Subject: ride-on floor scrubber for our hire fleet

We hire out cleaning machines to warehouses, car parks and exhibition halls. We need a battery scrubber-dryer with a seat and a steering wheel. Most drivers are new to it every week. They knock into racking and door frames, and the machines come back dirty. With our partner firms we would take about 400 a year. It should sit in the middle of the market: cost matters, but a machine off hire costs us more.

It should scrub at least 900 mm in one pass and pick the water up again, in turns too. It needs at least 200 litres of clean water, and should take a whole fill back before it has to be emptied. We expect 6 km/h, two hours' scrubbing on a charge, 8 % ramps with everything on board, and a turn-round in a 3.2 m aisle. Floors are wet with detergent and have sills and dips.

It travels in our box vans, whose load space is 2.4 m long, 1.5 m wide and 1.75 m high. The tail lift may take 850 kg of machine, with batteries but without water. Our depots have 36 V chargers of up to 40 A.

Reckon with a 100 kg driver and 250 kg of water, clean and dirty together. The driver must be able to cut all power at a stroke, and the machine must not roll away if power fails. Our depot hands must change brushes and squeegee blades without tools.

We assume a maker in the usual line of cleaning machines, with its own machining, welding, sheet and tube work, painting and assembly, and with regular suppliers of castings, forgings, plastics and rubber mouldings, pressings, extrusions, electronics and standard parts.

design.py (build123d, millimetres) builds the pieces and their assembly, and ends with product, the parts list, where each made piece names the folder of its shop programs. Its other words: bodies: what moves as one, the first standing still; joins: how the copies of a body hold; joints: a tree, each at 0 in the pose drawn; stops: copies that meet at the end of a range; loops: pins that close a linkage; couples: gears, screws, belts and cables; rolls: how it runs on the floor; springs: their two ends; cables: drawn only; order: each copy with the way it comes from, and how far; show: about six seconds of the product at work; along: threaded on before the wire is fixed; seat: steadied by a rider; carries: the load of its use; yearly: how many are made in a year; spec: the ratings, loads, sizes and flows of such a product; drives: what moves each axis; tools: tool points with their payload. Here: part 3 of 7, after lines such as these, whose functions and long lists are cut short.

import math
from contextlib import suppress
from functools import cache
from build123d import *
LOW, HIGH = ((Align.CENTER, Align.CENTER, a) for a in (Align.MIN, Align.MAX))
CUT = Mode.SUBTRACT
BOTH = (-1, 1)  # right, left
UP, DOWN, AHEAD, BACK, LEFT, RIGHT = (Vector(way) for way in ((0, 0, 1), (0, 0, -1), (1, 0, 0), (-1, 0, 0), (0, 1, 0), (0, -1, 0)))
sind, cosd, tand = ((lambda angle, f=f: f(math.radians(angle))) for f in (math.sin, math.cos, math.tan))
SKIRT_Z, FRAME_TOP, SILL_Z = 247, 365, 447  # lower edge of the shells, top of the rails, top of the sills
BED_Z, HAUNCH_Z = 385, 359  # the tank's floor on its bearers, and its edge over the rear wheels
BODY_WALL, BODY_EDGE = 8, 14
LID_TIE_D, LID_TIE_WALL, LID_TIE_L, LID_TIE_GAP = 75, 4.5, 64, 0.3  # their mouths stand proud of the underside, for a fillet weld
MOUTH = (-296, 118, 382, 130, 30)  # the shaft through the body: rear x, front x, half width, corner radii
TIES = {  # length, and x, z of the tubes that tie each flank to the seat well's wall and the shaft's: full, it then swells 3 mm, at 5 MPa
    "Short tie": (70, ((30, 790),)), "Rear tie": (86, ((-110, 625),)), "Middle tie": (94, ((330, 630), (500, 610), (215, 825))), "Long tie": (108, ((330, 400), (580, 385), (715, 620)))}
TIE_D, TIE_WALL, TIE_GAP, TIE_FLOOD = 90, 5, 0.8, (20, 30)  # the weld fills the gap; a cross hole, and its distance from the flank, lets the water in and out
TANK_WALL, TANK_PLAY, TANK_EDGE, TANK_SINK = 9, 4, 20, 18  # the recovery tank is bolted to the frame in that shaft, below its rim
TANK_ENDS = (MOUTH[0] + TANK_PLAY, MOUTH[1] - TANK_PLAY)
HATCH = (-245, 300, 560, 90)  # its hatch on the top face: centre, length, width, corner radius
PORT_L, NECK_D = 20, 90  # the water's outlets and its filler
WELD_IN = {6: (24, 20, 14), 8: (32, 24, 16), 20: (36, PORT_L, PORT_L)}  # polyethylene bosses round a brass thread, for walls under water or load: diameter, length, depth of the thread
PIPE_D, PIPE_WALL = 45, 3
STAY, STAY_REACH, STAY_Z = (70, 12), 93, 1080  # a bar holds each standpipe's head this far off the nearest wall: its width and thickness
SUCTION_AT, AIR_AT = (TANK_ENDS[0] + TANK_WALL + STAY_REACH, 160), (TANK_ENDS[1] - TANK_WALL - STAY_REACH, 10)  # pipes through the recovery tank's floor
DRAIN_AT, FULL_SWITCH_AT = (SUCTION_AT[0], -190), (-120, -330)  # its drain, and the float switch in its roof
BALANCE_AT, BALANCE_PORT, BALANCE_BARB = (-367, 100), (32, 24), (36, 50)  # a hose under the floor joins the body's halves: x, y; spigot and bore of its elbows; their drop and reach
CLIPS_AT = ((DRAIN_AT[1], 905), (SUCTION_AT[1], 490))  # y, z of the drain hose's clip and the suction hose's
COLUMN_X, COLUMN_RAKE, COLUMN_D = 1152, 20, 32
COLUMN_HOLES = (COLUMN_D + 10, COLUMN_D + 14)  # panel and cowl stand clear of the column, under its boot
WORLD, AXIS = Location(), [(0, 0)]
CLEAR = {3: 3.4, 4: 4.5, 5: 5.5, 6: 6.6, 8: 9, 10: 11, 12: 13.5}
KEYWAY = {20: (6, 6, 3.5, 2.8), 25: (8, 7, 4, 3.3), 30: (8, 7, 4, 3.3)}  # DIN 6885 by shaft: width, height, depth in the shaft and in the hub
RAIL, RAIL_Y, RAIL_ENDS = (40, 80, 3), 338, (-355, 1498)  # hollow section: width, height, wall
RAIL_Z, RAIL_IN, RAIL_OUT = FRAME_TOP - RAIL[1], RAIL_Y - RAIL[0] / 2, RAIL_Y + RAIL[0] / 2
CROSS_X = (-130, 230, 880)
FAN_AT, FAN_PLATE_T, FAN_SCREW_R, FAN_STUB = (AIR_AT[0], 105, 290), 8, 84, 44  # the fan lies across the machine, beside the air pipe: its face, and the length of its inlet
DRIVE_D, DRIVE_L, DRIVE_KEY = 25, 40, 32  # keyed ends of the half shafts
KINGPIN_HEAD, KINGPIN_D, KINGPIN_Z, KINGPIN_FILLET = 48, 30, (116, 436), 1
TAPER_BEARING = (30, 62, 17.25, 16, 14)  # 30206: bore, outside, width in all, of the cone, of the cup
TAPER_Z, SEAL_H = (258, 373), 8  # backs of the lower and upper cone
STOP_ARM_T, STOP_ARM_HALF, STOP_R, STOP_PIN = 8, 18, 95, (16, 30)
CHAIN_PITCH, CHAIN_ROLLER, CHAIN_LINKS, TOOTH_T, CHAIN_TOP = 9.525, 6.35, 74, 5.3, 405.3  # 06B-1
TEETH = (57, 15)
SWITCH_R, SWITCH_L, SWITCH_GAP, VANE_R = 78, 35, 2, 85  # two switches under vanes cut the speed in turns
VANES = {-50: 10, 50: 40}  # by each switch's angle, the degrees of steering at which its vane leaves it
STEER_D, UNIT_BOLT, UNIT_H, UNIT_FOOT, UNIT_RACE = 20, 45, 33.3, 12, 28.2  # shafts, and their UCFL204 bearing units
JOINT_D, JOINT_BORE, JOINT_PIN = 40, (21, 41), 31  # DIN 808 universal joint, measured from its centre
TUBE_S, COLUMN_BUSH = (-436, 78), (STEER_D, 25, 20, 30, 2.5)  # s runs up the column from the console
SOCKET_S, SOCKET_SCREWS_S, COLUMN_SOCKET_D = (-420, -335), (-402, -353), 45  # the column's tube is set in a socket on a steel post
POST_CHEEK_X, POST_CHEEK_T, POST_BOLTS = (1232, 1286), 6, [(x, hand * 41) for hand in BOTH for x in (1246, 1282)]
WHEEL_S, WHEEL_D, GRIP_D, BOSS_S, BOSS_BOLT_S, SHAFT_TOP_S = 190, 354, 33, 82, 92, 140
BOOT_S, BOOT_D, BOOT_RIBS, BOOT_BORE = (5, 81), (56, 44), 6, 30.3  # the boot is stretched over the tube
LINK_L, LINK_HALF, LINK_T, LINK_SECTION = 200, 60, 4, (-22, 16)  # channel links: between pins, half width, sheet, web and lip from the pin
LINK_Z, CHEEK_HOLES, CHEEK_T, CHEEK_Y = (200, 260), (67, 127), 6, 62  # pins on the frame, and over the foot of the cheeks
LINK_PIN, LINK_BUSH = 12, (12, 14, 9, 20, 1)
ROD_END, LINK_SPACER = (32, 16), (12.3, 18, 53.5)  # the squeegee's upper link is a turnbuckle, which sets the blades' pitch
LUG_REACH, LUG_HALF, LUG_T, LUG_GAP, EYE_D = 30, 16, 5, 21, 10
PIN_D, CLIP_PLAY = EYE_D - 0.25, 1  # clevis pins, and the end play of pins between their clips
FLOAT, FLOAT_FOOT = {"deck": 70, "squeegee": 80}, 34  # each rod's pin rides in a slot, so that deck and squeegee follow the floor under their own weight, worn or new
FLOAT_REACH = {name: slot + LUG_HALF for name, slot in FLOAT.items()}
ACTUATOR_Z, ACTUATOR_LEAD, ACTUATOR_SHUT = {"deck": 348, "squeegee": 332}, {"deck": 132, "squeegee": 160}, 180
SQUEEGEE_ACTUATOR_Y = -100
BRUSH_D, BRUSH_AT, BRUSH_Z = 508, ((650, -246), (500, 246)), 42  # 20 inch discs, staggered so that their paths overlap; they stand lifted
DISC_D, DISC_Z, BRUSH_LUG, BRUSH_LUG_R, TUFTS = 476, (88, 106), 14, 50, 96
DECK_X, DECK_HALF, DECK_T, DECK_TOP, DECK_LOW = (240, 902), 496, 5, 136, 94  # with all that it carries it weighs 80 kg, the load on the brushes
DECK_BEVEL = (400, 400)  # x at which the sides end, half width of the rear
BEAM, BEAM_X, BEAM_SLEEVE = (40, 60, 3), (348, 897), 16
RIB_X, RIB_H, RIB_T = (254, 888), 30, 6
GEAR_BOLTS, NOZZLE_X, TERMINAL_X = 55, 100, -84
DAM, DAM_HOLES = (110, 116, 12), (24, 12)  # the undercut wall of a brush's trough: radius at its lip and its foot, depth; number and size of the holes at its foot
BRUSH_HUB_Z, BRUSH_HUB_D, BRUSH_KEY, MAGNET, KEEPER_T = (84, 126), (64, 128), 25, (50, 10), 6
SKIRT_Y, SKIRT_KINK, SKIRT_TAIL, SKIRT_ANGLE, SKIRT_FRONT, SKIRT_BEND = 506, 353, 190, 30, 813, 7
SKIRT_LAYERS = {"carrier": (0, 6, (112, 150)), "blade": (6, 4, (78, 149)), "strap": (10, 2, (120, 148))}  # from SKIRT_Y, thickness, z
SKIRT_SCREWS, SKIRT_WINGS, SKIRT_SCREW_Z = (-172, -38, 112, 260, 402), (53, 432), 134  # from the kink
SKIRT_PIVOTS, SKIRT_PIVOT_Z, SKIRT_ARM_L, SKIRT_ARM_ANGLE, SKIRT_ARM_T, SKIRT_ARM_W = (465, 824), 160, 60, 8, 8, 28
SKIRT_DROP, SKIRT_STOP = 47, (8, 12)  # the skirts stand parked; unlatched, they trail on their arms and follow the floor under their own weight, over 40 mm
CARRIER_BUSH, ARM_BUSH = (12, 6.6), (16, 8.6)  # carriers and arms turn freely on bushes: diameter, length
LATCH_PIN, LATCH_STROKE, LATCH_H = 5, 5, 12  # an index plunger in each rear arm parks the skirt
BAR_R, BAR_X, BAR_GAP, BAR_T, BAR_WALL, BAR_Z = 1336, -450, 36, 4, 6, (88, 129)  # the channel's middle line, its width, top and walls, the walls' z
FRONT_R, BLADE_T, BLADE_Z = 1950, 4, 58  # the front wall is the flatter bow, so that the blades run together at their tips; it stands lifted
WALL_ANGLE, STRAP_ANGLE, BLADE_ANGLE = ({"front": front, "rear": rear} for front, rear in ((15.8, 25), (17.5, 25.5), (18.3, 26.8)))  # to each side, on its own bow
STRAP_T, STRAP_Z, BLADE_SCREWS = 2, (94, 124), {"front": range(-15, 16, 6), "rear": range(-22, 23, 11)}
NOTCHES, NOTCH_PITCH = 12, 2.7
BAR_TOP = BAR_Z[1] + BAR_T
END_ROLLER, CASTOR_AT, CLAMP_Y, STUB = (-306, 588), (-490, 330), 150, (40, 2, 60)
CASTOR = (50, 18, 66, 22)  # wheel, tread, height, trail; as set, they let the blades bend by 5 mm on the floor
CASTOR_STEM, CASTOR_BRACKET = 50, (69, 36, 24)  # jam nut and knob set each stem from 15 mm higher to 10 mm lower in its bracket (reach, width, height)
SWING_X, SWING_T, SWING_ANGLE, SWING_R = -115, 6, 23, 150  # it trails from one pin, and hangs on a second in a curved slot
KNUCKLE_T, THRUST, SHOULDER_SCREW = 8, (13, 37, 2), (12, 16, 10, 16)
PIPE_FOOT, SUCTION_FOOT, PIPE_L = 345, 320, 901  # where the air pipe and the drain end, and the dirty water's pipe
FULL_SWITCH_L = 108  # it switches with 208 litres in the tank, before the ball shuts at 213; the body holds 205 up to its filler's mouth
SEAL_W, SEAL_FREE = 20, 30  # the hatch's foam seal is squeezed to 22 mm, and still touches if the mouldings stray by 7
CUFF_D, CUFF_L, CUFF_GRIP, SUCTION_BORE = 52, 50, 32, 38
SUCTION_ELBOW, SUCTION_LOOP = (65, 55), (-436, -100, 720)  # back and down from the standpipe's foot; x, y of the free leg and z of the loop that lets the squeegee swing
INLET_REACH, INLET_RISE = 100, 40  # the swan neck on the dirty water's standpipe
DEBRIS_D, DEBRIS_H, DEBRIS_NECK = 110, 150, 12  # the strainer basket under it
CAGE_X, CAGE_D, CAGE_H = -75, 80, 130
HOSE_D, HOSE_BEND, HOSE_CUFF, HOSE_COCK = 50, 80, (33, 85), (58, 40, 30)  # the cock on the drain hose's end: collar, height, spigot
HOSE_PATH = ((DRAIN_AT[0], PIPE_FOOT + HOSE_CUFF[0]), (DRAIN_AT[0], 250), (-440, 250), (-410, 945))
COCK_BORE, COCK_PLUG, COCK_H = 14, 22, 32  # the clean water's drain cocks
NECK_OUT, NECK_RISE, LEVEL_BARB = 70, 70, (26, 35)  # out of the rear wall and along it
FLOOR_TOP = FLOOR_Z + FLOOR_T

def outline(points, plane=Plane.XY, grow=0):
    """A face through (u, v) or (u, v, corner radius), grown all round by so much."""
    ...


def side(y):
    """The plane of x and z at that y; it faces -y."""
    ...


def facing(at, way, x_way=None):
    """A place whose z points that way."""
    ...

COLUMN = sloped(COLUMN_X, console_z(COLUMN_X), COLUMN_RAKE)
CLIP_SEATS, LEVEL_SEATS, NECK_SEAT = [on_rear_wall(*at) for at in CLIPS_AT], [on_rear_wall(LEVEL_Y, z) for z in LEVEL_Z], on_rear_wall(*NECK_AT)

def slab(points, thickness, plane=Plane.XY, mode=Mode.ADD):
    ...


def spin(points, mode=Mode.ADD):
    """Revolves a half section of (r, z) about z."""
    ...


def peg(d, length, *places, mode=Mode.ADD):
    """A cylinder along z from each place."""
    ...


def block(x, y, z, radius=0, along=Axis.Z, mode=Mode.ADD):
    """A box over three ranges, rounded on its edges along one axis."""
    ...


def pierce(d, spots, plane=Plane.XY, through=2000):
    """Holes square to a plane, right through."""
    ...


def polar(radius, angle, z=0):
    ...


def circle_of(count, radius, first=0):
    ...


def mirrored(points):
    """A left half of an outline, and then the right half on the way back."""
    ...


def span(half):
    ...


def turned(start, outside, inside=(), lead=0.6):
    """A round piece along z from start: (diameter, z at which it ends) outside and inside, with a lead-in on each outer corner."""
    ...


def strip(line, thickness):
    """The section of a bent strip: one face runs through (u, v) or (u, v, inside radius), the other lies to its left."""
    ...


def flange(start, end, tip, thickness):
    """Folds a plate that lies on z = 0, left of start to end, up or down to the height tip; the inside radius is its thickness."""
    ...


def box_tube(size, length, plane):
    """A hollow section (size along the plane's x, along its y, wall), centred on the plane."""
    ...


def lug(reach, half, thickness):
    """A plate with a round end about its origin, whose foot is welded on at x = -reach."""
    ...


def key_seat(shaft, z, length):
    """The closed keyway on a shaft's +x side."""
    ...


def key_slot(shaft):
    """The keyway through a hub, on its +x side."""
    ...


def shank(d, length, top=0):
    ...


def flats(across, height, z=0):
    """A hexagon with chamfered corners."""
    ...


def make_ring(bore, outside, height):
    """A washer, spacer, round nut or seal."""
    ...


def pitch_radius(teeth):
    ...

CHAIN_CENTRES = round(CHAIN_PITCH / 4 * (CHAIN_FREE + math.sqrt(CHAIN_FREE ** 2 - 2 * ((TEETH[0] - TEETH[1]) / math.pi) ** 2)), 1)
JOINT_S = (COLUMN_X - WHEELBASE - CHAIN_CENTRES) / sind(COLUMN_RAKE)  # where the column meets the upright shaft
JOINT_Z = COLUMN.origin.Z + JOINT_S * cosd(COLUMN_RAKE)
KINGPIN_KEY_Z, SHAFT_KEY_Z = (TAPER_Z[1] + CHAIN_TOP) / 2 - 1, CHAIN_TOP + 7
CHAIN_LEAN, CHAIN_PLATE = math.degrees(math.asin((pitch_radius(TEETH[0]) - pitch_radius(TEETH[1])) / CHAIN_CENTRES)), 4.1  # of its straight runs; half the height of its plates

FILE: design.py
def make_stop_arm():
    """Welded under the large sprocket's hub, it points back, and its boss covers the upper bearing. Its vanes cover both turn switches while the wheels run nearly straight."""
    with BuildPart() as arm:
        peg(TAPER_BEARING[1] + 6, STOP_ARM_T)
        block((-STOP_R - 12, 0), span(STOP_ARM_HALF), (0, STOP_ARM_T), 3)
        for angle, half in VANES.items():
            revolve(Rot(0, 0, angle - half) * outline([(KINGPIN_D, 0), (VANE_R, 0), (VANE_R, STOP_ARM_T), (KINGPIN_D, STOP_ARM_T)], Plane.XZ), Axis.Z, 2 * half)
        pierce(KINGPIN_D + 0.2, AXIS)
        block((0, KINGPIN_D / 2 + KEYWAY[KINGPIN_D][3] + 0.2), span(KEYWAY[KINGPIN_D][0] / 2 + 0.1), (0, STOP_ARM_T), mode=CUT)
    return arm.part


def make_turn_switch():
    """Its sensing face is z = 0."""
    with BuildPart() as switch:
        turned(-SWITCH_L, [(12, 0)], lead=0.5)
    return switch.part


def sprocket(teeth, bore, hub, z):
    """Its teeth end at z = 0; the hub runs over the range z."""
    r, seat, step = pitch_radius(teeth), CHAIN_ROLLER / 2 + 0.04, 180 / teeth
    peg(2 * r + 4, TOOTH_T, Pos(0, 0, -TOOTH_T))
    gap = Solid.extrude(outline([(r - seat, -seat, seat), (r + 0.2, -seat), (r + 3, -seat - 1.2), (r + 3, seat + 1.2), (r + 0.2, seat), (r - seat, seat, seat)]), DOWN * TOOTH_T)
    add([Rot(0, 0, 2 * step * k) * gap for k in range(teeth)], mode=CUT)
    peg(hub, z[1] - z[0], Pos(0, 0, z[0]))
    pierce(bore, AXIS)
    key_slot(bore)


def make_large_sprocket():
    with BuildPart() as wheel:
        sprocket(TEETH[0], KINGPIN_D, 56, (TAPER_Z[1] + STOP_ARM_T - CHAIN_TOP, 0))
    return wheel.part


def make_small_sprocket():
    with BuildPart() as wheel:
        sprocket(TEETH[1], STEER_D, 34, (-TOOTH_T, 25 - TOOTH_T))
        peg(6, 20, facing((0, 0, 10), LEFT), mode=CUT)
    return wheel.part


def make_chain():
    """Drawn as its two rows of plates with the pins' heads; the large sprocket's axis is z."""
    big, small = (pitch_radius(n) for n in TEETH)
    def loop(grow):
        a, b = polar(big + grow, 90 - CHAIN_LEAN), AHEAD * CHAIN_CENTRES + polar(small + grow, 90 - CHAIN_LEAN)
        c, d = (Vector(p.X, -p.Y) for p in (b, a))
        return Wire([Edge.make_line(a, b), Edge.make_three_point_arc(b, (CHAIN_CENTRES + small + grow, 0), c), Edge.make_line(c, d), Edge.make_three_point_arc(d, (-big - grow, 0), a)])
    with BuildPart() as chain:
        for inner, z, height in ((-CHAIN_PLATE, 2.9, 2.5), (-CHAIN_PLATE, -5.4, 2.5), (2.02, -2.9, 5.8)):
            extrude(Pos(0, 0, z) * Face(loop(CHAIN_PLATE), [loop(inner)]), height, dir=UP)
        peg(3.3, 1.3, *(Pos(0, 0, z) * Pos(loop(0) @ (k / CHAIN_LINKS)) for k in range(CHAIN_LINKS) for z in (-6.7, 5.4)))
    return chain.part


def make_bearing_unit():
    """UCFL204: housing and outer ring."""
    with BuildPart() as unit:
        slab([(0, -33, 30), (UNIT_BOLT + 28, 0, 12), (0, 33, 30), (-UNIT_BOLT - 28, 0, 12)], UNIT_FOOT)
        turned(0, [(58, 25.5)])
        pierce(UNIT_RACE + 0.1, AXIS)
        pierce(12, [(k * UNIT_BOLT, 0) for k in BOTH])
    return unit.part


def make_bearing_unit_ring():
    with BuildPart() as ring:
        turned(2.3, [(UNIT_RACE, UNIT_H)], [(STEER_D, UNIT_H)], lead=0.3)
        peg(6, 20, facing((0, 0, UNIT_H - 4.5), LEFT), mode=CUT)
    return ring.part


def make_steering_shaft():
    """z is the height over the floor."""
    with BuildPart() as shaft:
        turned(FRAME_TOP - 6, [(STEER_D - 0.02, JOINT_Z - JOINT_BORE[0])], lead=1)
        key_seat(STEER_D, SHAFT_KEY_Z, 20)
        pierce(6, [(0, JOINT_Z - JOINT_PIN)], side(0))
    return shaft.part


def make_joint_yoke():
    """Its origin is the joint's centre; the ears stand on x and the hub runs down."""
    with BuildPart() as yoke:
        turned(-JOINT_BORE[1], [(JOINT_D, 9)])
        block(span(12), span(JOINT_D), (-18, 10), mode=CUT)
        slab([(-30, -18), (-8, -18), (-8, 8, 8), (8, 8, 8), (8, -18), (30, -18), (30, 12), (-30, 12)], 60, Plane.YZ.offset(-30), CUT)
        pierce(8.1, AXIS, Plane.YZ)
        peg(STEER_D, JOINT_BORE[1] - JOINT_BORE[0], Pos(0, 0, -JOINT_BORE[1]), mode=CUT)
        pierce(6, [(0, -JOINT_PIN)], side(0))
    return yoke.part


def make_joint_cross():
    with BuildPart() as cross:
        block(span(8), span(8), span(6), 3)
        peg(8, 36, facing((-18, 0, 0), AHEAD), facing((0, -18, 0), LEFT))
        peg(12, 23.8, facing((-11.9, 0, 0), AHEAD), facing((0, -11.9, 0), LEFT))
    return cross.part


def make_column_shaft():
    """z is s."""
    with BuildPart() as shaft:
        turned(JOINT_S + JOINT_BORE[0], [(STEER_D - 0.02, SHAFT_TOP_S)], lead=1)
        pierce(6, [(0, JOINT_S + JOINT_PIN)], Plane.YZ)
        pierce(8.2, [(0, BOSS_BOLT_S)], side(0))
    return shaft.part


def make_column_tube():
    """z is s."""
    (low, high), seat = TUBE_S, COLUMN_BUSH[2] + 2
    with BuildPart() as tube:
        turned(low, [(COLUMN_D, high)], [(COLUMN_BUSH[1], low + seat), (COLUMN_D - 8, high - seat), (COLUMN_BUSH[1], high)], lead=0.5)
    return tube.part


def make_column_socket():
    """z is s."""
    low, high = SOCKET_S
    with BuildPart() as socket:
        turned(low, [(COLUMN_SOCKET_D, high)], [(COLUMN_D + 0.3, high)], lead=1)
        peg(6, COLUMN_SOCKET_D, *(facing((0, 0, s), BACK) for s in SOCKET_SCREWS_S), mode=CUT)
    return socket.part


def make_post_cheek():
    """x is the machine's x, and y its height; two of them stand on the foot plate and hold the socket between them."""
    (rear, front), (low, high) = POST_CHEEK_X, SOCKET_S
    head = [COLUMN.from_local_coords((u, 0, s)) for u, s in ((8, low), (8, high), (-24, high))]
    with BuildPart() as plate:
        slab([(rear, FLOOR_TOP), (front, FLOOR_TOP), (front, head[0].Z - 30, 20), *((spot.X, spot.Z, 5) for spot in head)], POST_CHEEK_T)
    return plate.part


def make_column_boot():
    (low, high), (foot, neck) = BOOT_S, BOOT_D
    step = (high - low) / BOOT_RIBS
    crest = lambda k: (foot + (neck - foot) * k / (BOOT_RIBS - 1)) / 2
    ribs = [point for k in range(BOOT_RIBS) for point in ((crest(k) + 1, step * (k + 0.5), 2), (COLUMN_D / 2 + 2.5, step * (k + 1), 1.5 * (k < BOOT_RIBS - 1)))]
    with BuildPart() as boot:
        spin([(BOOT_BORE / 2, 0), (COLUMN_HOLES[0] / 2 + 5, 0), *ribs, (BOOT_BORE / 2, high - low)])
    return boot.part


def make_steering_wheel():
    """A car's wheel with a padded boss; z is s, and the driver sits toward -x."""
    def section(s, rear, front, half):
        return outline([(front, -0.8 * half, 0.4 * half), (front, 0.8 * half, 0.4 * half), (rear / 3, half, half), (rear, 0.45 * half, 0.3 * half), (rear, -0.45 * half, 0.3 * half), (rear / 3, -half, half)], Plane.XY.offset(s))
    rim = WHEEL_D / 2 - GRIP_D / 2
    with BuildPart() as wheel:
        peg(62, 32, Pos(0, 0, BOSS_S))
        loft([section(*row) for row in ((100, -44, 44, 42), (122, -74, 72, 72), (150, -96, 76, 108))])
        loft([section(*row) for row in ((148, -90, 60, 74), (180, -92, 58, 78), (204, -84, 50, 72), (219, -66, 38, 58), (224, -40, 22, 36))])
        with Locations((0, 0, WHEEL_S)):
            Torus(rim, GRIP_D / 2)
        for angle, root, tip in ((96, 104, 48), (-96, 104, 48), (156, 44, 28), (-156, 44, 28)):
            planes = [Plane(polar(r, angle, s), x_dir=polar(1, angle + 90), z_dir=polar(1, angle)) for r, s in ((56, 143), (112, 164), (rim, WHEEL_S - 2))]
            loft([outline([(u * w / 2, v * h / 2, h / 3) for u, v in ((-1, -1), (1, -1), (1, 1), (-1, 1))], plane) for plane, w, h in zip(planes, (root, 0.75 * root + 4, tip), (58, 40, 22))])
        peg(STEER_D, SHAFT_TOP_S - BOSS_S, Pos(0, 0, BOSS_S), mode=CUT)
        peg(8.4, 40, facing((0, 0, BOSS_BOLT_S), RIGHT), mode=CUT)
        peg(8, 26, facing((0, 0, BOSS_BOLT_S), LEFT), mode=CUT)
        peg(14, 20, facing((0, -28, BOSS_BOLT_S), RIGHT), mode=CUT)
    return wheel.part


# ---------------------------------------------------------------- lifts: a parallelogram and an actuator each for deck and squeegee
def make_lift_link():
    """Its origin is the pin on the frame; x runs to the other pin."""
    web, lip = LINK_SECTION
    with BuildPart() as link:
        slab(strip([(-LINK_HALF, lip), (-LINK_HALF, web, LINK_T), (LINK_HALF, web, LINK_T), (LINK_HALF, lip)], LINK_T), LINK_L + 2 * lip, Plane.YZ.offset(-lip))
        slab([(-lip, web), (LINK_L + lip, web), (LINK_L + lip, lip, 12), (-lip, lip, 12)], 2 * LINK_HALF, side(LINK_HALF), Mode.INTERSECT)
        pierce(LINK_BUSH[1], [(0, 0), (LINK_L, 0)], side(0))
    return link.part


def make_tilt_link():
    """A turnbuckle with two rod ends and their lock nuts, placed like a lift link."""
    eye, width = ROD_END
    along = Plane.YZ
    with BuildPart() as link:
        peg(eye, width, *(facing((x, -width / 2, 0), LEFT) for x in (0, LINK_L)))
        peg(12, LINK_L, along.location)
        for start, end in ((44, 50), (50.5, LINK_L - 50.5), (LINK_L - 50, LINK_L - 44)):
            slab(circle_of(6, 11), end - start, along.offset(start))
        pierce(LINK_PIN + 0.04, [(0, 0), (LINK_L, 0)], side(0))
    return link.part


def cheek(holes):
    """A plate that stands on its edge along x = 0, with pins at those distances."""
    with BuildPart() as plate:
        slab(mirrored([(holes[1] + 16, 16, 14), (0, 20 if holes[0] < 40 else 34)]), CHEEK_T)
        pierce(LINK_PIN + 0.3, [(x, 0) for x in holes])
    return plate.part


def make_link_hanger():
    return cheek([RAIL_Z - z for z in LINK_Z[::-1]])


def make_link_cheek():
    return cheek(CHEEK_HOLES)


def make_link_pin():
    groove = CHEEK_Y + CHEEK_T + CLIP_PLAY / 2
    with BuildPart() as pin:
        turned(-groove - 4.15, [(LINK_PIN, -groove - 1.15), (9, -groove), (LINK_PIN, groove), (9, groove + 1.15), (LINK_PIN, groove + 4.15)])
    return pin.part


def make_lug():
    with BuildPart() as plate:
        lug(LUG_REACH, LUG_HALF, LUG_T)
        pierce(EYE_D, AXIS)
    return plate.part


def float_lug(name):
    reach, slot = FLOAT_REACH[name], FLOAT[name]
    with BuildPart() as plate:
        slab(mirrored([(LUG_HALF, 12, 12), (6 - reach, FLOAT_FOOT), (-reach, FLOAT_FOOT)]), LUG_T)
        with BuildSketch(), Locations((-slot / 2, 0)):
            SlotOverall(slot + PIN_D, EYE_D + 0.3)
        extrude(amount=LUG_T, mode=CUT)
    return plate.part


def make_slotted_lug():
    return float_lug("deck")


def make_knuckle_lug():
    return float_lug("squeegee")


CLEVIS_GRIP = LUG_GAP + 2 * LUG_T + CLIP_PLAY


def make_clevis_pin():
    with BuildPart() as pin:
        turned(-CLEVIS_GRIP - 4.1, [(PIN_D, -CLEVIS_GRIP - 1.1), (8, -CLEVIS_GRIP), (PIN_D, 0), (15, 3)], lead=0.5)
    return pin.part


def make_actuator():
    """Its origin is the rear eye, and the rod runs along z."""
    with BuildPart() as case:
        slab(mirrored([(26, 10), (-10, 10, 10)]), 20, Plane((0, -10, 0), x_dir=UP, z_dir=LEFT))
        block(span(20), (-20, 60), (24, 60), 16)
        peg(32, ACTUATOR_SHUT - 90, Pos(0, 0, 60))
        peg(38, 72, Pos(0, 40, 60))
        peg(20.1, ACTUATOR_SHUT, Pos(0, 0, 30), mode=CUT)
        pierce(EYE_D, AXIS, side(0))
    return case.part


def make_actuator_rod():
    """Its origin is the front eye."""
    with BuildPart() as rod:
        turned(32 - ACTUATOR_SHUT, [(20, 10)], lead=2)
        pierce(EYE_D, AXIS, side(0))
    return rod.part


# ---------------------------------------------------------------- brush deck
GEAR_BOLT_SPOTS = [(u * GEAR_BOLTS, v * GEAR_BOLTS) for u in BOTH for v in BOTH]

def make_deck():
    rear, front, half = DECK_X[0] + 2 * DECK_T, DECK_X[1] - 2 * DECK_T, DECK_HALF - 2 * DECK_T
    corners = [(front, DECK_T - half), (front, half - DECK_T), (front - DECK_T, half), (DECK_BEVEL[0], half), (rear, DECK_BEVEL[1]), (rear, -DECK_BEVEL[1]), (DECK_BEVEL[0], -half), (front - DECK_T, -half)]
    with BuildPart() as deck:
        slab(corners, DECK_T)
        for start, end in zip(corners[::2], corners[1::2]):
            flange(start, end, DECK_LOW - DECK_TOP + DECK_T, DECK_T)
        block((DECK_X[1] - DECK_T, DECK_X[1]), span(DECK_HALF), (DECK_LOW - DECK_TOP + DECK_T, -2 * DECK_T))  # the front closes the corners
        pierce(40, BRUSH_AT)
        pierce(CLEAR[8], [(x + u, y + v) for x, y in BRUSH_AT for u, v in GEAR_BOLT_SPOTS])
        pierce(12.5, [(x + NOZZLE_X, y) for x, y in BRUSH_AT])
    return deck.part


def make_deck_rib():
    half = (RIB_X[1] - RIB_X[0]) / 2
    with BuildPart() as rib:
        slab([(-half, 0), (half, 0), (half, 8), (half - 60, RIB_H), (60 - half, RIB_H), (-half, 8)], RIB_T)
    return rib.part


BEAM_PIVOTS = [(x + SKIRT_ARM_L * cosd(SKIRT_ARM_ANGLE), SKIRT_PIVOT_Z + SKIRT_ARM_L * sind(SKIRT_ARM_ANGLE)) for x in SKIRT_PIVOTS]
SKIRT_STOPS = [Vector(BEAM_PIVOTS[0]) + polar(-along, angle) + polar((SKIRT_ARM_W + SKIRT_STOP[0]) / 2, angle + turn) for along, angle, turn in ((40, SKIRT_ARM_ANGLE, 90), (12, SKIRT_ARM_ANGLE + SKIRT_DROP, -90))]
LATCH_HOLE = Vector(BEAM_PIVOTS[0]) + polar(-SKIRT_ARM_L / 2, SKIRT_ARM_ANGLE)


def make_deck_beam():
    with BuildPart() as beam:
        box_tube(BEAM, BEAM_X[1] - BEAM_X[0], Plane.YZ)
        pierce(BEAM_SLEEVE, [(x - sum(BEAM_X) / 2, z - DECK_TOP - BEAM[1] / 2) for x, z in BEAM_PIVOTS], side(0))
        pierce(SKIRT_STOP[0] + 0.2, [(x - sum(BEAM_X) / 2, z - DECK_TOP - BEAM[1] / 2) for x, z, _ in SKIRT_STOPS], side(0))
        pierce(LATCH_PIN + 0.2, [(LATCH_HOLE.X - sum(BEAM_X) / 2, LATCH_HOLE.Y - DECK_TOP - BEAM[1] / 2)], side(0))
    return beam.part


def make_beam_cap():
    with BuildPart() as cap:
        block(span(BEAM[0] / 2), span(BEAM[1] / 2), (0, BEAM[2]), 2 * BEAM[2])
    return cap.part


def make_beam_sleeve():
    """It keeps a skirt's pivot bolt from crushing the beam."""
    with BuildPart() as sleeve:
        turned(0, [(BEAM_SLEEVE - 0.2, BEAM[0])], [(10.5, BEAM[0])], lead=0.4)
    return sleeve.part


def make_brush_motor():
    """Gearbox and motor, standing on z = 0."""
    with BuildPart() as motor:
        block(span(70), span(70), (0, 46), 10)
        turned(46, [(124, 60)])
        block(span(68), span(68), (60, 92), 14)
        turned(92, [(130, 104), (124, 200), (130, 216), (50, 222)], lead=2)
        block((TERMINAL_X, -50), span(22), (150, 190), 4, Axis.X)  # terminal box
        peg(30.2, 50, mode=CUT)
        peg(8, 18, *(Pos(*spot) for spot in GEAR_BOLT_SPOTS), mode=CUT)
    return motor.part


BRUSH_SHAFT_L = BRUSH_HUB_Z[1] - BRUSH_HUB_Z[0] - MAGNET[1] - 0.5


def make_brush_shaft():
    """z = 0 is its shoulder, and z points down."""
    with BuildPart() as shaft:
        turned(BRUSH_HUB_Z[1] - DECK_TOP - 49.9, [(30, 0), (DRIVE_D, BRUSH_SHAFT_L)])
        key_seat(DRIVE_D, BRUSH_SHAFT_L / 2, BRUSH_KEY)
        peg(8, 24, Pos(0, 0, BRUSH_SHAFT_L - 24), mode=CUT)
    return shaft.part


def make_brush_hub():
    """In the shaft's coordinates. Its pilot centres the brush, and three holes take the brush's lugs."""
    length, face = BRUSH_HUB_Z[1] - BRUSH_HUB_Z[0], BRUSH_HUB_Z[1] - DISC_Z[1]
    with BuildPart() as hub:
        turned(0, [(BRUSH_HUB_D[0], face - 10), (BRUSH_HUB_D[1], face), (BRUSH_HUB_D[0], length)], [(DRIVE_D + 0.03, length - MAGNET[1]), (MAGNET[0] + 0.3, length)], lead=1)
        key_slot(DRIVE_D)
        pierce(BRUSH_LUG, circle_of(3, BRUSH_LUG_R))
    return hub.part


def make_brush_magnet():
    with BuildPart() as magnet:
        spin([(4.25, 0), (MAGNET[0] / 2, 0), (MAGNET[0] / 2, MAGNET[1]), (1.12 * 8 + 0.5, MAGNET[1]), (1.12 * 8, MAGNET[1] - 0.5), (4.25, MAGNET[1] - 0.5 - 1.12 * 8 + 4.25)])
    return magnet.part


@cache
def make_brush_disc():
    """z is the height over the floor as drawn. The water is flung against the trough's undercut wall, and runs down through the holes at its foot, inside the bristles."""
    (low, high), cup, floor = DISC_Z, BRUSH_HUB_D[0] / 2 + 0.3, BRUSH_HUB_Z[0] - KEEPER_T
    (lip, foot, depth), (holes, hole) = DAM, DAM_HOLES
    with BuildPart() as disc:
        spin([(0, floor - 3), (cup + 4, floor - 3), (cup + 4, low), (DISC_D / 2, low), (DISC_D / 2, high, 4), (lip, high), (foot, high - depth), (NOZZLE_X - 14, high - depth), (NOZZLE_X - 24, high), (cup, high), (cup, floor), (0, floor)])
        peg(BRUSH_LUG - 0.4, 9, *(Pos(u, -v, high) for u, v in circle_of(3, BRUSH_LUG_R)))
        peg(hole, high - depth - low, *(Pos(u, v, low) for u, v in circle_of(holes, foot - hole / 2 - 0.2)), mode=CUT)
    return disc.part


def make_brush_plate():
    with BuildPart() as plate:
        peg(BRUSH_HUB_D[0] + 0.6, KEEPER_T, Pos(0, 0, BRUSH_HUB_Z[0] - KEEPER_T))
    return plate.part


@cache
def make_bristles():
    root, tip = DISC_D / 2 - 6, BRUSH_D / 2
    with BuildPart() as bristles:
        spin([(135, BRUSH_Z), (tip, BRUSH_Z), (root, DISC_Z[0]), (140, DISC_Z[0])])
        gap = Solid.make_loft([outline([(r - 14, 0), (r + 2, -half), (r + 2, half)], Plane.XY.offset(z)).outer_wire() for r, half, z in ((tip, 2.5, BRUSH_Z), (root, 4.5, DISC_Z[0]))], True)
        add([Rot(0, 0, 360 * k / TUFTS) * gap for k in range(TUFTS)], mode=CUT)
    return bristles.part


def make_hose_tail():
    with BuildPart() as tail:
        turned(-12, [(12, 0), (13, 32)], [(8, 32)])
        flats(17, 7)
        pierce(8, AXIS)
    return tail.part


def skirt_arm(latch):
    with BuildPart() as arm:
        with BuildSketch(), Locations((SKIRT_ARM_L / 2, 0)):
            SlotCenterToCenter(SKIRT_ARM_L, SKIRT_ARM_W)
        extrude(amount=SKIRT_ARM_T)
        pierce(8, AXIS)
        pierce(ARM_BUSH[0] + 0.3, [(SKIRT_ARM_L, 0)])
        if latch:
            pierce(10, [(SKIRT_ARM_L / 2, 0)])
    return arm.part


def make_skirt_arm():
    return skirt_arm(False)


def make_latch_arm():
    return skirt_arm(True)


def make_arm_bush():
    d, length = ARM_BUSH
    with BuildPart() as bush:
        turned(0, [(d, length)], lead=0.3)
        pierce(10.2, AXIS)
    return bush.part


def make_skirt_latch():
    """The plunger's body, with its spring inside; z = 0 is the arm's outer face."""
    with BuildPart() as body:
        flats(13, LATCH_H)
        shank(10, SKIRT_ARM_T)
        pierce(LATCH_PIN + 0.05, AXIS)
    return body.part


def make_latch_pin():
    with BuildPart() as pin:
        turned(-SKIRT_ARM_T - LATCH_STROKE, [(LATCH_PIN, LATCH_H), (12, LATCH_H + 7), (18, LATCH_H + 12)], lead=0.4)
    return pin.part


def make_carrier_bush():
    hole, length = CARRIER_BUSH
    with BuildPart() as bush:
        turned(0, [(hole - 0.3, length)], lead=0.3)
        pierce(8.5, AXIS)
    return bush.part


def on_skirt(along, out=0):
    """A place on the left skirt's screw line, that far from the kink and out from the carrier's back."""
    turn = Rot(0, 0, SKIRT_ANGLE if along < 0 else 0)
    return turn * facing((along, out, 0), LEFT, AHEAD)


def skirt_layer(name, hand):
    """The left one's origin is the kink of the carrier's back, on the screw line."""
    out, thickness, (low, high) = SKIRT_LAYERS[name]
    low, high, front = low - SKIRT_SCREW_Z, high - SKIRT_SCREW_Z, SKIRT_FRONT - SKIRT_KINK
    kink, tail = Vector(-out * tand(SKIRT_ANGLE / 2), out), Vector(-SKIRT_TAIL, out).rotate(Axis.Z, SKIRT_ANGLE)
    ears = [(x - SKIRT_KINK, SKIRT_PIVOT_Z - SKIRT_SCREW_Z) for x in SKIRT_PIVOTS]
    with BuildPart() as layer:
        slab(strip([(tail.X, tail.Y), (kink.X, kink.Y, SKIRT_BEND + out), (front, out)], thickness), high - low, Plane.XY.offset(low))
        if name == "carrier":
            for x, z in ears:
                slab([(x - 26, low), (x + 14, low), (x + 14, z + 14, 12), (x - 14, z + 14, 12), (x - 26, high)], thickness, side(thickness))
            pierce(CARRIER_BUSH[0], ears, side(0))
        if name == "blade":
            slab([(front - 45, low), (front, low), (front, low + 22)], 20, side(20), CUT)
        peg(6 if name == "carrier" else CLEAR[6], 30, *(on_skirt(at, -5) for at in SKIRT_SCREWS + SKIRT_WINGS), mode=CUT)
        if hand < 0:
            mirror(about=Plane.XZ, mode=Mode.REPLACE)
    return layer.part


def make_skirt_carrier_right():
    return skirt_layer("carrier", -1)


def make_skirt_carrier_left():
    return skirt_layer("carrier", 1)


def make_skirt_blade_right():
    return skirt_layer("blade", -1)


def make_skirt_blade_left():
    return skirt_layer("blade", 1)


def make_skirt_strap():
    return skirt_layer("strap", 1)


# ---------------------------------------------------------------- squeegee: its origin is the middle of the channel, and z is the height over the floor
BAR_FRONT, BAR_REAR = BAR_R - BAR_GAP / 2 - BAR_WALL, BAR_R + BAR_GAP / 2 + BAR_WALL
BOWS = {"front": (BAR_R - BAR_FRONT + FRONT_R, FRONT_R), "rear": (BAR_R, BAR_REAR)}  # x of the centre and radius of each wall's outer face
CLAMP_X = BAR_R - math.sqrt(BAR_R ** 2 - CLAMP_Y ** 2)


def on_bar(wall, out, angle, z=sum(STRAP_Z) / 2):
    """A place so far behind the front or rear wall's outer face, with its z pointing back."""
    centre, radius = BOWS[wall]
    return facing(AHEAD * centre + polar(radius + out, 180 - angle, z), polar(1, 180 - angle), polar(1, 270 - angle))


def bow(wall, out, thickness, angle, z, mode=Mode.ADD):
    centre, inner = BOWS[wall][0], BOWS[wall][1] + out
    revolve(Pos(centre, 0) * Rot(0, 0, 180 - angle) * outline([(inner, z[0]), (inner + thickness, z[0]), (inner + thickness, z[1]), (inner, z[1])], Plane.XZ), Axis((centre, 0, 0), UP), 2 * angle, mode=mode)


def bar_layer(wall, out, thickness, angles, z, hole, notches=0):
    with BuildPart() as layer:
        bow(wall, out, thickness, angles[wall], z)
        peg(hole, 12, *(on_bar(wall, out - 3, at) for at in BLADE_SCREWS[wall]), mode=CUT)
        for k in range(notches):
            with Locations(on_bar(wall, out, (k - (notches - 1) / 2) * NOTCH_PITCH, z[0])):
                Box(8, 16, 20, mode=CUT)
    return layer.part


def make_bar_front():
    return bar_layer("front", 0, BAR_WALL, WALL_ANGLE, BAR_Z, 6)


def make_bar_rear():
    return bar_layer("rear", -BAR_WALL, BAR_WALL, WALL_ANGLE, BAR_Z, 6)


def make_front_blade():
    """Notched, to let the water in."""
    return bar_layer("front", -BLADE_T, BLADE_T, BLADE_ANGLE, (BLADE_Z, BAR_Z[1]), CLEAR[6], NOTCHES)


def make_rear_blade():
    return bar_layer("rear", 0, BLADE_T, BLADE_ANGLE, (BLADE_Z, BAR_Z[1]), CLEAR[6])


def make_front_strap():
    return bar_layer("front", -BLADE_T - STRAP_T, STRAP_T, STRAP_ANGLE, STRAP_Z, CLEAR[6])


def make_rear_strap():
    return bar_layer("rear", BLADE_T, STRAP_T, STRAP_ANGLE, STRAP_Z, CLEAR[6])


def make_bar_top():
    """It follows both walls, and keeps an ear for the roller at each end."""
    width, z = BAR_REAR - BAR_FRONT + BLADE_T, (BAR_Z[1], BAR_TOP)
    with BuildPart() as top:
        bow("rear", -width, width, BLADE_ANGLE["rear"] + 0.2, z)
        bow("front", -width, width, WALL_ANGLE["front"] + 0.6, z, CUT)
        slab(mirrored([(32, CLAMP_Y + 30), (-2, CLAMP_Y + 30), (-32, 30, 60)]), BAR_T, Plane.XY.offset(z[0]))
        for hand in BOTH:
            pierce(CLEAR[10], [(END_ROLLER[0] - BAR_X, hand * END_ROLLER[1])])
            pierce(CLEAR[8], [(CLAMP_X, hand * CLAMP_Y)])
        pierce(STUB[0] - 2 * STUB[1], AXIS)
    return top.part


def make_castor_bracket():
    """Its origin is on the castor's axis; its leg stands on the bar's top, toward +x."""
    reach, width, height = CASTOR_BRACKET
    with BuildPart() as bracket:
        slab(strip([(reach, 0), (reach, height, BAR_T), (-width / 2, height)], BAR_T), width, side(width / 2))
        block((-width / 2, 2 * reach), span(width / 2), (0, height), 12, mode=Mode.INTERSECT)
        pierce(CLEAR[10], AXIS)
    return bracket.part


def make_hose_stub():
    with BuildPart() as stub:
        add(make_ring(STUB[0] - 2 * STUB[1], STUB[0], STUB[2]))
    return stub.part


def make_swing_plate():
    """Its origin is the swing pin. The bar's knobs sit in open slots, so that it breaks away if it catches."""
    knob = BAR_X + CLAMP_X - SWING_X
    with BuildPart() as plate:
        slab(mirrored([(22, 20, 16), (-SWING_R, 44, 150), (knob + 24, CLAMP_Y + 24, 16), (knob - 18, CLAMP_Y + 24, 8), (knob - 18, 60, 10), (knob + 26, 34, 16)]), SWING_T)
        for hand in BOTH:
            slab([(knob - 30, hand * CLAMP_Y - 4.5), (knob + 4.5, hand * CLAMP_Y - 4.5, 4.5), (knob + 4.5, hand * CLAMP_Y + 4.5, 4.5), (knob - 30, hand * CLAMP_Y + 4.5)], SWING_T, mode=CUT)
        pierce(SHOULDER_SCREW[2], [(0, 0), (-SWING_R, 0)])
    return plate.part


def make_knuckle():
    """Its origin is the swing pin; the ends of the curved slot stop the swing short of the tyres."""
    eye = CROSS_X[0] - RAIL[0] / 2 - LUG_REACH - ACTUATOR_LEAD["squeegee"] - SWING_X
    rear, front = (eye + k * (FLOAT_FOOT + 6) for k in BOTH)
    slot = SHOULDER_SCREW[0] + 0.5
    ends = SWING_ANGLE - math.degrees(0.25 / SWING_R)
    with BuildPart() as plate:
        slab([(26, 22, 18), (-110, 86, 60), (rear, CHEEK_Y + 16, 10), *((x, SQUEEGEE_ACTUATOR_Y - 24, 8) for x in (rear, front)), (26, -22, 18)], KNUCKLE_T)
        pierce(SHOULDER_SCREW[0] + 0.3, AXIS)
        with BuildSketch():
            SlotArc(Edge.make_three_point_arc(*(polar(-SWING_R, k * ends) for k in (-1, 0, 1))), slot)
        extrude(amount=KNUCKLE_T, mode=CUT)
    return plate.part


def make_castor_head():
    with BuildPart() as head:
        turned(-4, [(36, 0), (10, CASTOR_STEM)])
        turned(-13, [(18, -10.1), (12, -4)], lead=0.3)
    return head.part


def make_castor_fork():
    """The wheel trails toward +x."""
    wheel, _, height, trail = CASTOR
    axle = wheel / 2 - height
    with BuildPart() as fork:
        turned(-10, [(35, -4.1)], [(12.1, -4.1)], lead=0.3)
        for y in (-11, 13):
            slab([(-11, -9), (12, -9), (trail + 12, axle - 8, 7), (trail - 8, axle - 8, 7)], 2, side(y))
        peg(6, 30, facing((trail, -15, axle), LEFT))
    return fork.part


def make_castor_wheel():
    wheel, tread, _, _ = CASTOR
    with BuildPart() as disc:
        spin([(3.05, -10.8), (7, -10.8), (8, -5), (17, -5), (18, -tread / 2), (wheel / 2, -tread / 2, 4), (wheel / 2, tread / 2, 4), (18, tread / 2), (17, 5), (8, 5), (7, 10.8), (3.05, 10.8)])
    return disc.part


# ---------------------------------------------------------------- water and air
def pipe(length):
    with BuildPart() as tube:
        add(make_ring(PIPE_D - 2 * PIPE_WALL, PIPE_D, length))
    return tube.part


def make_standpipe():
    return pipe(PIPE_L)


def make_drain_stub():
    return pipe(BED_Z + TANK_WALL + 4 - PIPE_FOOT)


def make_tank_strut():
    return pipe(TANK_ENDS[1] - TANK_ENDS[0])


def make_cross_strut():
    return pipe(2 * (MOUTH[2] - TANK_PLAY))


def make_pipe_stay():
    """Its origin is on the pipe's axis, and x runs to the wall."""
    width, thickness = STAY
    with BuildPart() as stay:
        block((-width / 2, STAY_REACH), span(width / 2), span(thickness / 2))
        pierce(PIPE_D, AXIS)
    return stay.part


# The shop's moulds can't have kiss-offs. Each tie goes in through the inner wall, and its bore is wide enough to weld it to the flank in full view;
# that weld seals nothing, for the tie stands full of water. Its mouth and its cap are then welded from the dry side, and leak-tested
def tie(name):
    with BuildPart() as tube:
        add(make_ring(TIE_D - 2 * TIE_WALL, TIE_D, TIES[name][0]))
        pierce(TIE_FLOOD[0], [(0, TIE_FLOOD[1])], Plane.YZ)
    return tube.part


def make_short_tie():
    return tie("Short tie")


def make_rear_tie():
    return tie("Rear tie")


def make_middle_tie():
    return tie("Middle tie")


def make_long_tie():
    return tie("Long tie")


# In place of a kiss-off, it goes up through the lid's underside and is welded to the top skin through its open mouth
def make_lid_tie():
    return make_ring(LID_TIE_D - 2 * LID_TIE_WALL, LID_TIE_D, LID_TIE_L)


def make_tie_cap():
    with BuildPart() as cap:
        peg(TIE_D - 2 * TIE_WALL, BODY_WALL)
    return cap.part


def bent_pipe(corners, radius, outside, bore):
    """A pipe through corners of (x, z), with bends of that radius."""
    line = Wire.make_polygon([(x, 0, z) for x, z in corners], close=False)
    path = Wire(line.fillet_2d(radius, [v for v in line.vertices() if min((Vector(v) - line @ end).length for end in (0, 1)) > 1]).edges())
    return Solid.sweep(facing(path @ 0, path % 0, LEFT) * Face(Wire.make_circle(outside / 2), [Wire.make_circle(bore / 2)]), path)


def make_squeegee_cuff():
    """An end of the suction hose, stretched over the stub, whose mouth is z = 0."""
    with BuildPart() as cuff:
        turned(-CUFF_GRIP, [(CUFF_D, CUFF_L - CUFF_GRIP)], [(STUB[0] - 1.5, 0), (SUCTION_BORE, CUFF_L - CUFF_GRIP)])
    return cuff.part


def make_tank_cuff():
    """The hose's other end is an elbow, stretched over the standpipe, whose foot is z = 0."""
    back, down = SUCTION_ELBOW
    with BuildPart() as cuff:
        add(bent_pipe([(0, CUFF_GRIP), (0, -down), (-back, -down)], 45, CUFF_D, SUCTION_BORE))
        peg(PIPE_D - 1.5, CUFF_GRIP, mode=CUT)
    return cuff.part


FAN_ELBOW = (FAN_AT[1] - FAN_STUB + CUFF_GRIP - AIR_AT[1], PIPE_FOOT - FAN_AT[2])  # out and down from the air pipe's foot


def make_fan_hose():
    """An elbow, stretched over the air pipe, whose foot is z = 0, and over the fan's inlet."""
    out, down = FAN_ELBOW
    with BuildPart() as hose:
        add(bent_pipe([(0, CUFF_GRIP), (0, -down), (out, -down)], 45, CUFF_D, SUCTION_BORE))
        peg(PIPE_D - 1.5, CUFF_GRIP, WORLD, facing((out, 0, -down), BACK), mode=CUT)
    return hose.part


def make_full_switch():
    with BuildPart() as switch:
        turned(-FULL_SWITCH_L, [(17, 28 - FULL_SWITCH_L), (8, -PORT_L), (20, 0)], lead=1)
        flats(27, 12)
    return switch.part


def make_inlet_elbow():
    """Its socket is welded on the dirty water's standpipe, whose top is z = 0; it turns the stream down into the debris basket."""
    with BuildPart() as elbow:
        add(bent_pipe([(0, -30), (0, INLET_RISE), (INLET_REACH, INLET_RISE), (INLET_REACH, 0)], INLET_RISE - DEBRIS_NECK, CUFF_D, PIPE_D - 2 * PIPE_WALL))
        peg(PIPE_D, 30, Pos(0, 0, -30), mode=CUT)
    return elbow.part


def make_debris_basket():
    """Its collar screws on the elbow's mouth, which is z = 0; the air leaves between the spokes."""
    r, floor = DEBRIS_D / 2, DEBRIS_NECK - DEBRIS_H
    with BuildPart() as basket:
        spin([(0, floor), (r, floor), (r, DEBRIS_NECK), (r - 2, DEBRIS_NECK), (r - 2, floor + 2), (0, floor + 2)])
        with Locations(*(Rot(0, 0, 60 * k) for k in range(3))):
            Box(DEBRIS_D - 2, 3, DEBRIS_NECK, align=LOW)
        peg(CUFF_D + 8, DEBRIS_NECK)
        peg(CUFF_D, DEBRIS_NECK, mode=CUT)
        with Locations(*(Pos(0, 0, floor + 4) * Rot(0, 0, 10 * k) for k in range(18))):
            Box(DEBRIS_D + 2, 3, DEBRIS_H - 30, align=LOW, mode=CUT)
    return basket.part


def make_float_cage():
    """Its slit socket is clipped on the fan's standpipe, whose top is z = 0; the ball rises against its mouth."""
    with BuildPart() as cage:
        turned(-30, [(HOSE_D + 2, 20)])
        block(span(1), span(HOSE_D), (-30, -8), mode=CUT)
        block((CAGE_X - 27, 27), span(27), (8, 56), 26)
        with Locations((CAGE_X, 0, 12 - CAGE_H)):
            Cylinder(CAGE_D / 2, CAGE_H, align=LOW)
        peg(CAGE_D - 6, CAGE_H - 8, Pos(CAGE_X, 0, 16 - CAGE_H), mode=CUT)
        peg(PIPE_D - 0.04, 30, Pos(0, 0, -30), mode=CUT)
        peg(38, 40, Pos(0, 0, 0), Pos(CAGE_X, 0, 0), mode=CUT)
        block((CAGE_X - 20, 20), span(20), (16, 52), 19, mode=CUT)
        with Locations(*(Pos(CAGE_X, 0, 6 - CAGE_H / 2) * Rot(0, 0, 30 * k) for k in range(6))):
            Box(CAGE_D + 2, 10, CAGE_H - 36, mode=CUT)
    return cage.part


def make_lint_screen():
    with BuildPart() as screen:
        turned(12 - CAGE_H, [(CAGE_D + 4, 0)], [(CAGE_D - 0.04, 0)], lead=0.4)
        with Locations(*(Pos(0, 0, z) * Rot(0, 0, 30 * k) for k in range(6) for z in (-CAGE_H / 2 - 20, -CAGE_H / 2 + 32))):
            Box(CAGE_D + 6, 16, 48, mode=CUT)
    return screen.part


def make_float_ball():
    with BuildPart() as ball:
        Sphere(30)
    return ball.part


def make_hatch_seal():
    _, length, width, radius = HATCH
    def ring(grow, z, height, mode=Mode.ADD):
        block(span(length / 2 + grow), span(width / 2 + grow), (z, z + height), radius + grow, mode=mode)
    with BuildPart() as seal:
        ring(SEAL_W, 0, SEAL_FREE)
        ring(0, -TANK_WALL, TANK_WALL)
        ring(0.8, -TANK_WALL - 3, 3)
        ring(-5, -20, 50, CUT)
    return seal.part


def make_vacuum_fan():
    """Its face is z = 0, and its inlet points along z."""
    outlet = facing((50, 0, -68), RIGHT)
    with BuildPart() as fan:
        turned(-156, [(60, -148), (92, -92), (145, 0)], lead=3)
        turned(0, [(PIPE_D, FAN_STUB)])
        for u, v in circle_of(3, FAN_SCREW_R):
            peg(30, 6, Pos(u * 0.97, v * 0.97, -6))
        peg(44, 110, outlet)
        peg(38, 110, outlet, mode=CUT)
        peg(PIPE_D + 4, 60, Pos(0, 0, -70), mode=CUT)
        peg(PIPE_D - 4, FAN_STUB + 10, Pos(0, 0, -10), mode=CUT)
        pierce(CLEAR[6], circle_of(3, FAN_SCREW_R))
    return fan.part


def make_water_valve():
    """Stop cock, strainer and solenoid valve; its spigot points to -z, into the tank."""
    with BuildPart() as valve:
        turned(-PORT_L, [(20, 0), (40, 16), (30, 42)], lead=1.5)
        block((-52, -12), span(18), (12, 42), 5, Axis.X)  # coil
        peg(13, 42, facing((0, 0, 30), AHEAD))
        peg(10, 52, facing((0, -26, 8), LEFT))
        for hand in BOTH:  # the cock's wings
            block(span(12), (hand * 24, hand * 32), (6, 10), 1.5, Axis.Y)
        peg(12, 34 + PORT_L, Pos(0, 0, -PORT_L), mode=CUT)
        peg(8, 42, facing((0, 0, 30), AHEAD), mode=CUT)
    return valve.part


def make_filler_cap():
    with BuildPart() as cap:
        spin([(0, 2), (14, 2), (14, -14), (15, -14), (16.6, -BODY_WALL - 2), (16.6, -BODY_WALL - 1.2), (15.9, -BODY_WALL), (15.9, 0), (20, 0), (23, 3), (23, 6, 1.5), (0, 6)])
        pierce(3, AXIS)  # vent
    return cap.part


def make_filler_neck():
    """Welded into the rear wall, which is z = 0; x runs up it."""
    with BuildPart() as neck:
        add(bent_pipe([(0, -10), (0, NECK_OUT), (NECK_RISE, NECK_OUT)], NECK_D / 2 + 5, NECK_D, NECK_D - 12))
    return neck.part


def make_neck_cap():
    """z = 0 lies on the neck's mouth."""
    with BuildPart() as cap:
        turned(-16, [(NECK_D + 12, 5)], lead=1.5)
        peg(NECK_D, 16, Pos(0, 0, -16), mode=CUT)
        pierce(5, circle_of(24, NECK_D / 2 + 7))  # grip
    return cap.part


def make_level_elbow():
    """Welded into the rear wall, which is z = 0; its barb points along x."""
    out, reach = LEVEL_BARB
    with BuildPart() as elbow:
        turned(-12, [(WELD_IN[6][0], 0), (18, out + 9)], lead=0.8)
        peg(13, reach, facing((0, 0, out), AHEAD))
        peg(9, out + 16, Pos(0, 0, -12), mode=CUT)
        peg(8, reach, facing((0, 0, out), AHEAD), mode=CUT)
    return elbow.part


def make_balance_elbow():
    """Welded into the body's floor, which is z = 0; its barb points along x."""
    (spigot, way), (out, reach) = BALANCE_PORT, BALANCE_BARB
    with BuildPart() as elbow:
        turned(-BODY_WALL, [(spigot, out + spigot / 2 + 1)], lead=0.8)
        peg(way + 6, reach, facing((0, 0, out), AHEAD))
        peg(way, BODY_WALL + out + way / 2 + 1, Pos(0, 0, -BODY_WALL), mode=CUT)
        peg(way - 1, reach, facing((0, 0, out), AHEAD), mode=CUT)
    return elbow.part


def make_drain_cock():
    """Its spigot points to -z, into the tank, and its plug lies along x."""
    with BuildPart() as cock:
        turned(-PORT_L, [(20, COCK_H + 12)], lead=1)
        block(span(COCK_H / 2), span(COCK_H / 2), (0, COCK_H), 4)
        pierce(COCK_BORE, AXIS)
        peg(COCK_PLUG + 0.06, COCK_H, facing((3 - COCK_H / 2, 0, COCK_H / 2), AHEAD), mode=CUT)
    return cock.part


def make_cock_plug():
    """It stands shut; z is its axis."""
    with BuildPart() as plug:
        turned(3 - COCK_H / 2, [(COCK_PLUG, COCK_H / 2 + 2)])
        block(span(2.5), span(COCK_H / 2 - 2), (COCK_H / 2 + 2, COCK_H / 2 + 16), 2, Axis.X)
        pierce(COCK_BORE, AXIS, side(0))
    return plug.part


def make_drain_hose():
    """Corrugated, with a cuff at each end; it lies in y = 0."""
    path = FilletPolyline(*((x, 0, z) for x, z in HOSE_PATH), radius=HOSE_BEND).wire()
    at = lambda s: facing(path @ (s / path.length), path % (s / path.length), LEFT)
    with BuildPart() as hose:
        sweep(at(0) * Face(Wire.make_circle(HOSE_D / 2 - 3), [Wire.make_circle(HOSE_D / 2 - 6)]), path)
        add([at(s) * Solid.make_cylinder(HOSE_D / 2, 6).cut(Solid.make_cylinder(HOSE_D / 2 - 4.5, 6)) for s in range(HOSE_CUFF[0] + 9, int(path.length) - HOSE_CUFF[1] - 8, 12)])
        peg(CUFF_D, HOSE_CUFF[0] + 4, at(0))
        peg(CUFF_D, HOSE_CUFF[1], at(path.length - HOSE_CUFF[1]))
        peg(PIPE_D - 0.08, HOSE_CUFF[0], at(0), at(path.length - HOSE_CUFF[0]), mode=CUT)
        peg(HOSE_D - 12, HOSE_CUFF[1] + 1, at(path.length - HOSE_CUFF[1] - 1), mode=CUT)
        peg(HOSE_D - 12, HOSE_CUFF[0] + 5, at(0), mode=CUT)
    return hose.part


def make_hose_cock():
    """It keeps the drain hose shut until its end has been laid in a drain; z = 0 is the hose's end, and the spindle lies along x."""
    collar, height, spigot = HOSE_COCK
    with BuildPart() as cock:
        turned(-spigot, [(PIPE_D, 0), (CUFF_D, height - 26), (collar, height - 10), (CUFF_D, height)], [(HOSE_D - 12, height)], lead=1)
        peg(8.06, collar + 6, facing((5 - collar / 2, 0, height / 2), AHEAD), mode=CUT)
    return cock.part


def make_hose_cock_disc():
    """It stands shut; z is its spindle."""
    reach = HOSE_COCK[0] / 2
    with BuildPart() as disc:
        peg(8, 2 * reach - 4, Pos(0, 0, 5 - reach))
        peg(HOSE_D - 12.4, 4, facing((-2, 0, 0), AHEAD))
        block(span(2.5), span(14), (reach + 1, reach + 13), 2, Axis.X)
    return disc.part


def make_hose_clamp():
    with BuildPart() as clamp:
        add(make_ring(CUFF_D, CUFF_D + 1.6, 12))
        block((CUFF_D / 2 + 0.2, CUFF_D / 2 + 9), span(10), (1, 11), 3, Axis.Y)
    return clamp.part


def pipe_clip(seat, hose, d):
    """It stands on the rear wall, round a hose of that diameter whose axis is the z of a place; x is across the hose."""
    hose = seat.inverse() * hose
    with BuildPart() as clip:
        block(span(12), span(9), (0, hose.position.Z - d / 2 + 3))
        peg(d + 6, 16, hose * Pos(0, 0, -8))
        peg(d, 40, hose * Pos(0, 0, -20), mode=CUT)
        block(span(40), span(20), (hose.position.Z + 7, 200), mode=CUT)
        peg(13, 60, Pos(0, 0, 4), mode=CUT)
        pierce(CLEAR[6], AXIS)
    return clip.part


def on_drain_hose(z):
    """A place on the drain hose's upright run, with its x pointing back."""
    (x0, z0), (x1, z1) = HOSE_PATH[2:]
    return facing((x0 + (x1 - x0) * (z - z0) / (z1 - z0), DRAIN_AT[1], z), (x1 - x0, 0, z1 - z0), (z0 - z1, 0, x1 - x0))


def make_hose_clip():
    return pipe_clip(CLIP_SEATS[0], on_drain_hose(CLIPS_AT[0][1]), CUFF_D)


def make_suction_clip():
    return pipe_clip(CLIP_SEATS[1], Pos(SUCTION_LOOP[0], *CLIPS_AT[1]), PIPE_D)
